**Background**

Cell biologists study how cells crawl through a porous membrane towards a substance on its far side. They need a single-use 96-well imaging microplate with a lid, in which a membrane divides each well into an upper and a lower chamber. It is filled by multichannel pipette, kept at 37 °C in a humid incubator and imaged from below by fluorescence.

We mould and pack laboratory plastics. We have clean-room presses, a toolroom, machining, printing, welding, sealing, laser cutting and assembly. We buy in resins, films, sheet, rubber, labels, packaging and contract sterilisation.

**Goals**

- 200,000 plates a year, at a works cost below €6 each, packed and sterile, tools excluded.
- 60 µl above the membrane and 200 µl below it, with levels within 0.5 mm so that no flow disturbs the cells.
- Lower chambers that hold 300 µl when filled alone.
- All 96 upper chambers lift off together. Lid and upper chambers each need less than 1 N.
- No membrane touches anything when the upper chambers are fitted, put on the wrong way round or set on a bench.
- Little stray light between wells.

**Constraints**

- ANSI/SLAS footprint 127.76 x 85.48 mm ±0.25, with a 6.10 mm flange. Wells 8 x 12 at 9 mm pitch, A1 centred 14.38 and 11.24 mm from the edges.
- Lid-handling robots take lids 127 x 85 mm outside.
- The objective stays below the plane the plate stands on and focuses up to 10 mm above it.
- At most 27 mm high with the lid on, and 90 g empty.
- Carries five more filled plates. Grippers with pads at least 20 mm wide squeeze the flange with up to 15 N.
- 4 to 50 °C, water-based media, 70% ethanol wipes outside, sterilised by radiation. Cells must get incubator gas with the lid on.

**Design reasoning**

The forces here are small. A filled plate carries 96 x 0.26 = 25 g of liquid, so if I use most of the 90 g allowance it weighs about 1 N, and five on top make 5 N. The gripper's 15 N is the largest load. The hard parts are the liquid levels and a thin film that nobody may touch.

**Two chambers that come apart**

The upper chambers must lift off together, so I want a lower reservoir, an upper insert with 96 hanging cups, and a lid. Ninety-six loose cups would lift one by one and mean 19.2 million small pieces a year. Standing one normal 14.35 mm plate on another gives 28.7 mm before the lid, over the 27 mm limit. So the cups hang inside the wells. The reservoir keeps the usual 14.35 mm height, the insert's band adds 7.8 mm above the reservoir's deck at 13.35 mm, and the lid brings the total to 23.75 mm.

The 9 mm pitch sets the diameters. Well mouths of 7.6 mm with 0.5 mm rims leave 0.4 mm between neighbours. Below the mouth the bore is 6.6 mm, tapering to 6.4 mm at the floor. Inside it I allow a 0.65 mm gap and a 0.6 mm cup wall, which leaves a 4.0 mm cup bore at the film.

**Where the film must hang**

The volumes now fix the film's height. In a bore of about 4.05 mm, 60 µl stands 4.65 mm high. The ring round the cup takes 56 µl over the same height, so 144 µl must lie below the film. Over 32.7 mm² that is 4.4 mm. Hanging the film 1.5 mm above the floor would suit stronger objectives, but the cup would then displace so much that the well holds only about 165 µl. I take 4.45 mm. The well floor is 3.9 mm above the bench and the film 8.35 mm, within the objective's 10 mm.

Both liquids then stand 13.0 mm above the bench, 1.35 mm under the well rims. Capillarity could spoil this. At a contact angle of 60° the ring gap sucks 2 x 0.07 x cos 60° / 0.00065 = 108 Pa, and the cup 4 x 0.07 x cos 60° / 0.0041 = 34 Pa. The difference is worth 7.5 mm of water, enough to wick the gap to the brim. So the bore opens at 45° exactly at 13.0 mm. There the outer wall turns away and the suction drops to 0.07 x (cos 60° + cos 105°) / 0.00065 = 26 Pa, below the cup's. The mouldings stay untreated so that they wet poorly; only the film is plasma treated.

**Keeping the film off everything**

A locating lip alone is no use as a guide. It is 1 mm high, and the cups enter the wells long before the band reaches it. I add four cross-shaped legs between the cups, 2.5 mm longer than the cups, which drop into blind sockets between the wells. Their points find the 3.7 mm sockets from up to 1.1 mm off, and by the time the films reach the rims the insert can stray only 0.33 mm. The films stay 0.4 mm clear of the well walls on the way down. Seated, the legs leave about 0.2 mm of movement. The lip, with 0.25 mm a side, backs them up.

The back legs are 90 mm apart and the front ones 72 mm. Turned end for end, no leg finds a socket; the insert stands on the reservoir's deck with its films 1.5 mm above the rims. On a bench the same legs hold the films 2.5 mm up.

Legs alone are not enough. More than about 3 mm off diagonally, they can drop into wells and the films land on the rims. Tipped more than about 9° on a bench, a corner film touches. So the insert also has a foot near each corner, beyond the end wells and as low as the legs. It is a blade 1 mm thick and 10 mm long, too long to drop into a 7.6 mm well. The reservoir has a blind pocket for each, 12.4 x 3 mm, which lets the feet in from 1.1 mm off, like the legs.

Weight alone holds the insert and lid. A latch would add force and shake the liquid at release.

**Lid, gas and stacking**

The lid rests on six stand-offs, 0.6 mm high, so gas passes over the band. Two 20 x 1 mm slots in the insert's deck carry it on to the lower wells. Guide ribs in the skirt leave 0.5 mm of total play. A ring over each cup hangs 0.4 mm above the cup's rim and keeps condensate over its own chamber. The insert's deck lies below the cup rims, so a stray drop stays out of the cups. One chamfered corner keys the lid: reversed, it rides high.

The reservoir's top has nearly the insert's outline, so the lid also fits the bare reservoir. The stand-offs reach 3.1 mm in from the skirt, onto its lip.

For stacking, a ridge on the lid, 124 x 82 mm and 0.8 mm high, sits inside the next plate's flange. That flange is 1.5 mm thick and stands on the lid's edge. The ribs under the reservoir stop 1.1 mm above the foot, clear of the ridge.

**Materials and moulding at €6**

Cyclic olefin is clearer in fluorescence, but at roughly €20 a kilogram against €3 it would add more than €1 to a 79 g plate. I choose medical polystyrene for all three mouldings. It is clear, takes radiation and stands 50 °C. One material also keeps legs and sockets in step as the plate warms. The insert gets carbon black to absorb stray light. A black reservoir with a clear bottom bonded on would isolate the wells better, but costs another moulding and a leak-tight joint, so the reservoir is one clear piece.

At 200,000 a year, injection moulding is the obvious process. With a 30 s cycle each piece needs about 1,670 press hours, so one cavity per tool is enough. Everything draws straight up and down. Main walls are 1.2 mm, well walls and floors 0.7 mm, ribs 0.8 mm. A quarter more on every wall would take 79 g to about 99 g and miss the mass limit. The reservoir is gated on the plain patch between the two fields of grip grooves, the insert on its band and the lid on its skirt, so no gate scar lies in the light path.

The film is bought: porous polyester, 0.025 mm thick, with 8 µm pores that cells must squeeze through. Placing discs would mean 19.2 million a year. Instead one sheet, 110 mm long to lie between the feet and piloted on the four legs by holes, is heat sealed to all the cups in one stroke and trimmed round each by laser to 5.2 mm. Each cup ends in a flat ring 0.6 mm wide for this. The polystyrene melts onto the polyester, which does not fuse.

Assembly follows: clean the mouldings, seal and trim the film with the insert upside down, inspect, lower the insert into the reservoir, add the lid, pack and sterilise.

**Check against the brief**

- Footprint, flange and wells: met as drawn. The foot is 127.76 x 85.48 mm and draws in 0.21 mm by the flange's top, which leaves 0.04 mm of the tolerance there, so the tool must be cut to measured shrinkage; the flange is 6.10 mm high; pitch and A1 are as specified.
- Lid outline: met, 127 x 85 mm.
- Levels: met by volume, within 0.1 mm for exact doses; a 3% error in the lower dose uses up the 0.5 mm. Capillarity is not settled: the stop at the flare holds only above a contact angle of about 57°, and 60° is assumed. It is to be tested with real media, since a surface that wets well would defeat it; the ring gap must then be wider.
- Lower chamber alone: met, 360 µl to the brim against 300 µl.
- Lifting: met. The lid weighs 0.18 N. The insert is 0.22 N dry, and liquid in the cups and surface tension bring it to about 0.4 N, against 1 N.
- Films touch nothing: met on a bench; in the reservoir met only if the insert is kept level and lowered within 4 mm of its place each way. There the feet land on the deck or higher and hold the films at least 2.5 - 1 = 1.5 mm above the rims. On a bench the insert can tip sideways only until it rests on feet and band. At the films' height the line between these lies 32 x 2/3 + 40.75 / 3 = 34.9 mm from the middle, and the films reach only 34.1 mm. Not met further off: lengthways, two feet can miss the plate, the legs drop into wells and the films land on the rims. To close this, the reservoir needs guides that catch the insert further out, unless the buyer answers that 4 mm will do. Misplaced and tilted landings are to be tested.
- Focus: met, film at 8.35 mm.
- Height and mass: met, 23.75 mm and 79 g.
- Five plates on top: met. If only three stand-offs carry, each has 0.8 mm² of contact and about 2 MPa, against about 40 MPa strength. The upper plate's foot bears on a ledge 0.57 mm wide at the ends, 0.19 mm on one end when pushed over; the long sides keep at least 0.47 mm.
- Gripper: to be tested. With 15 N at the flange's lower edge, the worst section is the 1.2 mm body wall just under the deck. A 20 mm strip of it alone would see 15 x 12.15 / (20 x 1.2² / 6) = 38 MPa, against about 40 MPa strength; the wall beside it and the ribs share the load. How much is to be worked out before release; if too little, that wall needs more ribs.
- Temperature, media, wipes and radiation: suited by material; seal strength after sterilising is to be tested.
- Stray light and gas supply: to be tested. The clear lower wells pass some light to their neighbours. If it is too much, the reservoir must be black with a clear bottom; if gas runs short, the insert needs more slots.
- Cost: not costed; mouldings, film, sealing, packing and sterilising must be priced first. Polystyrene, the one-piece reservoir and the single sheet of film serve it.

Some weak spots remain open. Nothing stops a pipette tip from piercing a film; the cups need a ledge for that. Nothing latches, so a tipped plate loses its lid and insert; the buyer must be asked whether it needs a catch. With both chambers filled, another 28 µl brings the lower well to the brim. And 4.45 mm of liquid under the film rules out short-reach objectives.

design.py (build123d, millimetres) builds the pieces and their assembly, and ends with product, the parts list, where each made piece names the folder of its shop programs. Its other words: bodies: what moves as one, the first standing still; joins: how the copies of a body hold; joints: a tree, each at 0 in the pose drawn; after: joints that move first; loose: taken away before the rest moves; stops: copies that meet at the end of a range; order: each copy with the way it comes from, and how far; show: about six seconds of the product at work; carries: the load of its use; yearly: how many are made in a year; spec: the ratings, loads, sizes and flows of such a product.

FILE: design.py
"""96-well imaging plate: a clear reservoir, a black insert with membrane-bottomed cups, and a clear lid."""

from math import dist, radians, sqrt, tan

from build123d import *


WALL = 1.2
DRAFT, RIB_DRAFT = 1, 0.5
SLOPE = tan(radians(DRAFT))
EDGE_R, LEAST_CORNER_R = 0.4, 0.7
PITCH, COLUMNS, ROWS = 9, 12, 8  # wells 96: A1 lies 14.38 and 11.24 from the edges
FIELD_L, FIELD_W = PITCH * (COLUMNS - 1), PITCH * (ROWS - 1)

# Reservoir, from the bench
FOOT_L, FOOT_W, FOOT_R = 127.76, 85.48, 3.18  # SBS plate
FLANGE_H, PLATE_H = 6.1, 14.35  # SBS plate
FOOT_WALL = 1.5  # wide enough to stand on the lid of a plate below
BODY_L, BODY_W, BODY_R = 123.5, 81.5, 2  # SBS top
BODY_KEY = 6  # chamfer at A1
RIM_H = 1  # well rims and locating lip above the deck
LIP_PLAY, LIP_LEAD = 0.25, 0.6  # the lip centres the insert's band
WELL_D, WELL_FLOOR_D, WELL_DEPTH = 6.6, 6.4, 10.45  # 360 microlitres to the brim without a cup
FILL_Z = 13  # 200 microlitres in a well and 60 in its cup both stand at this height
WELL_FLARE = 0.5  # the bore opens at 45 degrees there: its edge pins the meniscus and stops wicking
WELL_WALL, WELL_R, WELL_RIM_W = 0.7, 0.25, 0.5  # the floor is as thick as the wall that feeds it
WEB_OUT = 2.5  # the outermost webs stand off the wells' centres, so that the ribs end clear of the wells
SOCKET_D, SOCKET_BOSS = 3.7, 5  # blind sockets for the insert's legs
RIB_T, RIB_Z = 0.8, 1.1  # ribs across the hollow border, clear of a stacked lid's ridge
RIB_X, RIB_Y = 4 * PITCH, 3 * PITCH
GRIP_PITCH, GRIP_COUNT, GRIP_GAP = 1, 47, 4  # two fields of grooves on a long side
GRIP_W, GRIP_DEPTH, GRIP_Z = 0.45, 0.2, 0.5
DECK_Z, FLOOR_Z = PLATE_H - RIM_H, PLATE_H - WELL_DEPTH
UNDER_DECK, UNDER_FLANGE = DECK_Z - WALL, FLANGE_H - WALL

# Insert, from the lower edge of its band
INSERT_H, INSERT_KEY = 7.8, 4.5
INSERT_DECK_T, DECK_SINK = 0.9, 1  # the deck lies below the band's top, a moat between the cups
VENT_L, VENT_W = 20, 1  # the wells breathe through the deck at both ends, under the lid
CUP_MOUTH_D, CUP_RIM_H, CUP_DROP = 6.6, 0.8, 5
CUP_END_D, CUP_NECK_D, CUP_WALL = 4, 4.15, 0.6
CUP_NECK_Z = 1.5  # the funnel starts above the well's rim
MEMBRANE_D, MEMBRANE_T = CUP_END_D + 2 * CUP_WALL, 0.025  # trimmed to the cup's end after sealing
LEG_DROP = 7.5  # legs hold the membranes off the bench, and enter their sockets before the cups do the wells
LEG_W, LEG_T, LEG_LEAD = 3, 1, 0.9  # a cross of two pointed blades
LEG_BACK_X, LEG_FRONT_X, LEG_Y = 5 * PITCH, 4 * PITCH, 3 * PITCH  # reversed, no leg finds a socket
LEGS = [(side * x, y) for x, y in ((LEG_BACK_X, LEG_Y), (LEG_FRONT_X, -LEG_Y)) for side in (-1, 1)]
END_FOOT_X, END_FOOT_L = FIELD_L / 2 + 7.25, 10  # feet beyond the end wells, too long to drop into a well
POCKET_L, POCKET_W = 12.4, 3  # blind pockets for them, on the reservoir's end ribs
FEET = [(x, y) for x in (-END_FOOT_X, END_FOOT_X) for y in (-RIB_Y, RIB_Y)]
INSERT_DECK_Z = INSERT_H - DECK_SINK

# Lid, from the lower edge of its skirt
LID_L, LID_W, LID_R, LID_KEY = 127, 85, 3, 5.5  # SBS lid
LID_LAP = 7  # skirt below the insert's top
STANDOFF_L, STANDOFF_W, STANDOFF_H = 3.2, 1.2, 0.6  # they leave a path for gas
GUIDE_W, GUIDE_T, GUIDE_TAPER = 2.7, 0.3, 4  # tapered ribs inside the skirt
RIDGE_INSET, RIDGE_W, RIDGE_H = 1.5, 1, 0.8  # goes inside the flange of a stacked plate
RING_D, RING_W, RING_H, RING_SIDE = 8.7, 0.6, 0.4, 0.1  # condensation rings
CEILING_Z = LID_LAP + STANDOFF_H
LID_H = CEILING_Z + WALL
LID_Z = DECK_Z + INSERT_H - LID_LAP

FOOT_PLAN = (FOOT_L, FOOT_W, FOOT_R, 0)
BODY_PLAN = (BODY_L, BODY_W, BODY_R, BODY_KEY)
BAND_PLAN = (BODY_L, BODY_W, BODY_R, INSERT_KEY)  # SBS top: the lid fits the insert and the bare reservoir alike
LID_PLAN = (LID_L, LID_W, LID_R, LID_KEY)


def wells():
    return GridLocations(PITCH, PITCH, COLUMNS, ROWS)


def between_wells(columns, rows):
    """Places for webs; round a socket its boss ties the wells instead."""
    grid = GridLocations(PITCH, PITCH, columns, rows).local_locations
    return Locations(*[p for p in grid if all(dist((p.position.X, p.position.Y), at) > PITCH for at in LEGS)])


def outline(plan, inset):
    """A rounded rectangle with its chamfer at A1, drawn in by inset all round."""
    length, width, radius, key = plan
    with BuildSketch() as sketch:
        Rectangle(length - 2 * inset, width - 2 * inset)
        if key:
            chamfer(sketch.vertices().group_by(Axis.X)[0].sort_by(Axis.Y)[-1], key - inset * (2 - sqrt(2)))
        fillet(sketch.vertices(), max(radius - inset, LEAST_CORNER_R))
    return sketch.sketch


def tier(plan, height, inset=0):
    """A drafted block with a rounded top edge: the outside of a shell or, inset, its hollow."""
    with BuildPart() as part:
        extrude(outline(plan, inset), height, taper=DRAFT)
        fillet(part.edges().group_by(Axis.Z)[-1], EDGE_R)
    return part.part


def bead(plan, inset, width, height):
    """A low drafted wall that follows an outline."""
    with BuildPart() as part:
        with BuildSketch():
            add(outline(plan, inset))
            add(outline(plan, inset + width), mode=Mode.SUBTRACT)
        extrude(amount=height)
        draft(part.faces().filter_by(Axis.Z, reverse=True), Plane.XY, DRAFT)
    return part.part


def turned(*profile, floor_r=0):
    """The solid that a profile of (radius, z) points sweeps about z."""
    with BuildPart() as part:
        with BuildSketch(Plane.XZ):
            Polygon(*profile, align=None)
        revolve()
        if floor_r:
            fillet(part.edges().group_by(Axis.Z)[0], floor_r)
    return part.part


def blade(*profile, thickness=RIB_T):
    """A drafted rib that hangs under a deck, from a profile of (x, z) points."""
    with BuildPart() as part:
        with BuildSketch(Plane.XZ):
            Polygon(*profile, align=None)
        extrude(amount=thickness / 2, both=True)
        draft(part.faces().filter_by(Axis.Y), Plane.XY.offset(max(z for _, z in profile)), -RIB_DRAFT)
    return part.part


def web(length):
    return blade((-length / 2, FLOOR_Z), (length / 2, FLOOR_Z), (length / 2, UNDER_DECK), (-length / 2, UNDER_DECK))


def border_rib(field, body, foot):
    """From the outermost web into the walls of body and flange."""
    start, wall, flange = field / 2 + WEB_OUT, (body - WALL) / 2, (foot - FOOT_WALL) / 2
    step, top = UNDER_FLANGE + WALL / 2, UNDER_DECK + WALL / 2
    return blade((start, FLOOR_Z), (wall - WALL, RIB_Z), (flange, RIB_Z), (flange, step), (wall, step), (wall, top), (start, top))


def cup(wall=0):
    """The bore of a cup or, with a wall, its outside, up to the top of its rim."""
    mouth, top, lean = CUP_MOUTH_D / 2 + wall, INSERT_DECK_Z + CUP_RIM_H, CUP_RIM_H * (-SLOPE if wall else SLOPE)
    return turned((0, -CUP_DROP), (CUP_END_D / 2 + wall, -CUP_DROP), (CUP_NECK_D / 2 + wall, CUP_NECK_Z),
                  (mouth, INSERT_DECK_Z), (mouth + lean, top), (0, top))


def vents():
    """The slots through the insert's deck, just inside the band."""
    with BuildPart() as part:
        with BuildSketch(Plane.XY.offset(INSERT_DECK_Z)), PolarLocations(BODY_L / 2 - WALL - VENT_W, 2):
            SlotOverall(VENT_L, VENT_W, rotation=90)
        extrude(amount=-INSERT_DECK_T, taper=DRAFT)
    return part.part


def make_reservoir():
    mouth, under_floor, socket_z = WELL_D / 2 + WELL_FLARE, FLOOR_Z - WELL_WALL, FLOOR_Z + WELL_WALL
    rim, lean = mouth + WELL_RIM_W, RIM_H * SLOPE
    well = turned((0, under_floor), (WELL_FLOOR_D / 2 + WELL_WALL, under_floor), (WELL_D / 2 + WELL_WALL, UNDER_DECK),
                  (rim + lean, DECK_Z), (rim, PLATE_H), (0, PLATE_H))
    bore = turned((0, FLOOR_Z), (WELL_FLOOR_D / 2, FLOOR_Z), (WELL_D / 2, FILL_Z), (mouth - lean, FILL_Z + WELL_FLARE),
                  (mouth, PLATE_H), (0, PLATE_H), floor_r=WELL_R)
    with BuildPart() as groove:
        with BuildSketch(Plane.XY.offset(GRIP_Z)):
            Polygon((-GRIP_DEPTH, 0), (GRIP_DEPTH, -GRIP_W), (GRIP_DEPTH, GRIP_W), align=None)
        extrude(amount=FLANGE_H, dir=(-SLOPE, 0, 1))

    with BuildPart() as part:
        # flange and body, hollow from below
        add(tier(FOOT_PLAN, FLANGE_H))
        with Locations((0, 0, FLANGE_H)):
            add(tier(BODY_PLAN, DECK_Z - FLANGE_H))
        add(tier(FOOT_PLAN, UNDER_FLANGE, FOOT_WALL), mode=Mode.SUBTRACT)
        with Locations((0, 0, UNDER_FLANGE)):
            add(tier(BODY_PLAN, UNDER_DECK - UNDER_FLANGE, WALL), mode=Mode.SUBTRACT)

        # locating lip with its lead-in
        with Locations((0, 0, DECK_Z)):
            add(bead(BODY_PLAN, WALL + LIP_PLAY, WALL, RIM_H))
        chamfer(part.faces().sort_by(Axis.Z)[-1].outer_wire().edges(), LIP_LEAD)

        # webs round the field, and along its inner rows and columns
        with GridLocations(0, FIELD_W + 2 * WEB_OUT, 1, 2):
            add(web(FIELD_L))
        with GridLocations(FIELD_L + 2 * WEB_OUT, 0, 2, 1):
            add(web(FIELD_W), rotation=(0, 0, 90))
        with between_wells(COLUMNS - 1, ROWS - 2):
            add(web(PITCH / 2))
        with between_wells(COLUMNS - 2, ROWS - 1):
            add(web(PITCH / 2), rotation=(0, 0, 90))

        # four sockets, each in a boss between four wells
        with BuildSketch(Plane.XY.offset(UNDER_DECK)), Locations(*LEGS):
            Rectangle(SOCKET_BOSS, SOCKET_BOSS)
        extrude(amount=FLOOR_Z - UNDER_DECK, taper=RIB_DRAFT)
        with BuildSketch(Plane.XY.offset(DECK_Z)), Locations(*LEGS):
            Circle(SOCKET_D / 2)
        extrude(amount=socket_z - DECK_Z, taper=RIB_DRAFT, mode=Mode.SUBTRACT)

        # two ribs at each end, three on each long side
        with GridLocations(0, 2 * RIB_Y, 1, 2), PolarLocations(0, 2):
            add(border_rib(FIELD_L, BODY_L, FOOT_L))
        with GridLocations(RIB_X, 0, 3, 1), PolarLocations(0, 2, start_angle=90):
            add(border_rib(FIELD_W, BODY_W, FOOT_W))

        # four pockets for the insert's feet, cut through the end ribs
        with BuildSketch(Plane.XY.offset(UNDER_DECK)), Locations(*FEET):
            Rectangle(POCKET_W + 2 * WELL_WALL, POCKET_L + 2 * WELL_WALL)
        extrude(amount=FLOOR_Z - UNDER_DECK, taper=RIB_DRAFT)
        with BuildSketch(Plane.XY.offset(DECK_Z)), Locations(*FEET):
            Rectangle(POCKET_W, POCKET_L)
        extrude(amount=socket_z - DECK_Z, taper=RIB_DRAFT, mode=Mode.SUBTRACT)

        # flat-bottomed wells with flared mouths and raised rims
        with wells():
            add(well)
            add(bore, mode=Mode.SUBTRACT)

        # grip grooves that run out at the top of the flange
        with GridLocations(GRIP_GAP + GRIP_COUNT * GRIP_PITCH, 0, 2, 1), GridLocations(GRIP_PITCH, 0, GRIP_COUNT, 1):
            with PolarLocations(FOOT_W / 2, 2, start_angle=90):
                add(groove.part, mode=Mode.SUBTRACT)
    return part.part


def make_insert():
    under_deck, shoulder = INSERT_DECK_Z - INSERT_DECK_T, LEG_LEAD - LEG_DROP
    root = LEG_W / 2 + (under_deck - shoulder) * SLOPE
    side = [(LEG_W / 2 - LEG_LEAD, -LEG_DROP), (LEG_W / 2, shoulder), (root, under_deck)]
    leg = blade(*side, *[(-x, z) for x, z in reversed(side)], thickness=LEG_T)
    tip = END_FOOT_L / 2
    top = tip + (under_deck + LEG_DROP) * SLOPE
    foot = blade((-tip, -LEG_DROP), (tip, -LEG_DROP), (top, under_deck), (-top, under_deck), thickness=LEG_T)

    with BuildPart() as part:
        # band and sunken deck
        add(tier(BAND_PLAN, INSERT_H))
        add(tier(BAND_PLAN, under_deck, WALL), mode=Mode.SUBTRACT)
        with BuildSketch(Plane.XY.offset(INSERT_H)):
            add(outline(BAND_PLAN, WALL))
        extrude(amount=-DECK_SINK, taper=DRAFT, mode=Mode.SUBTRACT)

        # funnelled cups with raised rims, blended into the deck; each ends in a flat ring for its membrane
        with wells():
            add(cup(CUP_WALL))
        ceiling = part.faces().filter_by(Axis.Z).filter_by_position(Axis.Z, CUP_NECK_Z, INSERT_H).sort_by(Axis.Z)[0]
        fillet([wire.edge() for wire in ceiling.inner_wires()], EDGE_R)
        with wells():
            add(cup(), mode=Mode.SUBTRACT)

        # four legs between the cups, four feet beyond them, and the vents
        with Locations(*LEGS), PolarLocations(0, 2, angular_range=180):
            add(leg)
        with Locations(*FEET):
            add(foot, rotation=(0, 0, 90))
        add(vents(), mode=Mode.SUBTRACT)
    return part.part


def make_membrane():  # the film's pores are not drawn
    with BuildPart() as part:
        Cylinder(MEMBRANE_D / 2, MEMBRANE_T, align=(Align.CENTER, Align.CENTER, Align.MAX))
    return part.part


def make_lid():
    outer, inner, tip = RING_D / 2, RING_D / 2 - RING_W, CEILING_Z - RING_H
    ring = turned((inner, CEILING_Z), (inner + RING_SIDE, tip), (outer - RING_SIDE, tip), (outer, CEILING_Z))
    with BuildPart() as guide:  # a rib on the skirt, with a stand-off at its root
        with BuildSketch(Plane.YZ):
            Trapezoid(GUIDE_W, CEILING_Z, 90 - GUIDE_TAPER, rotation=180, align=(Align.CENTER, Align.MAX))
        extrude(amount=-GUIDE_T)
        draft(guide.faces().sort_by(Axis.X)[0], Plane.XY, -DRAFT)
        with Locations((0, 0, CEILING_Z)):
            Box(STANDOFF_L, STANDOFF_W, STANDOFF_H, align=(Align.MAX, Align.CENTER, Align.MAX))

    with BuildPart() as part:
        # window and skirt
        add(tier(LID_PLAN, LID_H))
        add(tier(LID_PLAN, CEILING_Z, WALL), mode=Mode.SUBTRACT)

        # stacking ridge
        with Locations((0, 0, LID_H)):
            add(bead(LID_PLAN, RIDGE_INSET, RIDGE_W, RIDGE_H))
        fillet(part.edges().group_by(Axis.Z)[-1], EDGE_R)

        # two guides on each long side, one at each end
        with GridLocations(2 * RIB_X, 0, 2, 1), PolarLocations(LID_W / 2 - WALL, 2, start_angle=90):
            add(guide.part)
        with PolarLocations(LID_L / 2 - WALL, 2):
            add(guide.part)

        # a ring over each cup
        with wells():
            add(ring)
    return part.part


if __name__ == "__main__":
    membrane = make_membrane()
    assembly = Compound(children=[
        Location((0, 0, 0)) * make_reservoir(),  # Reservoir-1
        Location((0, 0, DECK_Z)) * make_insert(),  # Insert-1
        *[Location((0, 0, DECK_Z - CUP_DROP)) * place * membrane for place in wells()],  # Membrane
        Location((0, 0, LID_Z)) * make_lid(),  # Lid-1
    ])

MEMBRANES = [f"Membrane-{n + 1}" for n in range(COLUMNS * ROWS)]
UP = [0, 0, 1]
LID_LIFT, INSERT_LIFT = 40, 20
LID_N, INSERT_N, STACK_N = 0.18, 0.22, 0.77  # dry weights
ON_LID = {"grip": "Lid-1", "at": [0, -LID_W / 2, LID_Z + LID_H / 2], "hold": "Reservoir-1",
          "by": [["Lid-1", "Insert-1"]], "source": "worked"}
ON_INSERT = {"grip": "Insert-1", "at": [0, -BODY_W / 2, DECK_Z + INSERT_H / 2], "hold": "Reservoir-1",
             "by": [["Insert-1", "Reservoir-1"]], "source": "worked"}
ON_FLANGE = {"grip": "Reservoir-1", "at": [GRIP_GAP, -FOOT_W / 2, FLANGE_H / 2]}

product = {
    "name": "96-well imaging plate with membrane insert and lid",
    "yearly": 200000,
    "pieces": {  # only the film is plasma treated, so that the walls wet poorly; sterilising has no step
        "Reservoir": {"folder": "reservoir", "material": "PS medical", "finish": "clear"},
        "Insert": {"folder": "insert", "material": "PS medical", "finish": "black plastic"},
        "Membrane": {"bought": f"porous polyester membrane film {MEMBRANE_T}, 8 micron pores, trimmed to {MEMBRANE_D:g}",
                     "material": "PET", "finish": "clear", "grams": 0.001},
        "Lid": {"folder": "lid", "material": "PS medical", "finish": "clear"},
    },
    "bodies": {"reservoir": ["Reservoir-1"], "insert": ["Insert-1", *MEMBRANES], "lid": ["Lid-1"]},
    # One sheet of film, piloted on the legs by four holes, is heat sealed to all cups in one stroke and then trimmed
    # round each by laser. The cup's polystyrene melts onto the polyester, which does not fuse
    "joins": [[name, "Insert-1", "weld"] for name in MEMBRANES],
    "joints": [  # both lift right off, and a lifted lid is laid aside and no longer rides on the insert
        {"name": "lid", "type": "slide", "on": "insert", "moves": "lid", "at": [0, 0, LID_Z + LID_LAP], "axis": UP,
         "range": [0, LID_LIFT], "loose": True},
        {"name": "insert", "type": "slide", "on": "reservoir", "moves": "insert", "at": [0, 0, DECK_Z], "axis": UP,
         "range": [0, INSERT_LIFT], "loose": True, "after": {"lid": LID_LIFT}},
    ],
    "stops": [{"joint": "lid", "at": 0, "between": ["Lid-1", "Insert-1"]},
              {"joint": "insert", "at": 0, "between": ["Insert-1", "Reservoir-1"]}],
    "order": [
        {"put": ["Reservoir-1"]},
        {"group": "cups", "steps": [{"put": ["Insert-1"]}, {"put": MEMBRANES, "from": [0, 0, -1], "travel": 10}]},
        {"put": ["@cups"], "from": UP, "travel": INSERT_LIFT},
        {"put": ["Lid-1"], "from": UP, "travel": LID_LIFT},
    ],
    "show": [{"move": {"lid": LID_LIFT}, "seconds": 1.5}, {"move": {"insert": INSERT_LIFT}, "seconds": 1.5},
             {"move": {"insert": 0}, "seconds": 1.5}, {"move": {"lid": 0}, "seconds": 1.5}],
    "carries": [{"on": ["Lid-1"], "newtons": 5}],  # five filled plates stacked on top
    "spec": {
        "size": [FOOT_L, FOOT_W, LID_Z + LID_H + RIDGE_H],
        "grams": 79,
        "mates": [["Reservoir-1", "SBS plate"], ["Reservoir-1", "wells 96"], ["Insert-1", "pitch 9"],
                  ["Insert-1", "SBS top"], ["Lid-1", "SBS lid"]],
        "wetted": ["Reservoir-1", "Insert-1", *MEMBRANES],
        "meets": ["water", "ethanol"],  # culture medium inside, a 70% ethanol wipe outside
        "range_c": [4, 50],
        "acts": [  # pipetting moves no piece and meets no force
            {"act": "lift", "mate": "bench", **ON_FLANGE, "curve": [[0, STACK_N], [50, STACK_N]], "source": "worked"},
            {"act": "plate lid off", "joint": "lid", "from": 0, "to": LID_LIFT, **ON_LID,
             "curve": [[0, LID_N], [LID_LIFT, LID_N]]},
            {"act": "lift insert out", "joint": "insert", "from": 0, "to": INSERT_LIFT, **ON_INSERT,
             "curve": [[0, INSERT_N], [INSERT_LIFT, INSERT_N]]},
            {"act": "lower insert into the wells", "joint": "insert", "from": INSERT_LIFT, "to": 0, **ON_INSERT,
             "curve": [[INSERT_LIFT, -INSERT_N], [0, -INSERT_N]]},
            {"act": "plate lid on", "joint": "lid", "from": LID_LIFT, "to": 0, **ON_LID,
             "curve": [[LID_LIFT, -LID_N], [0, -LID_N]]},
            {"act": "plate in nest", "mate": "SBS nest", **ON_FLANGE, "by": ["the nest's locating spring"],
             "curve": [[0, -STACK_N], [2, 3], [4, 1], [FLANGE_H, 1]], "source": "estimate from the usual 1 to 25 N"},
        ],
    },
}
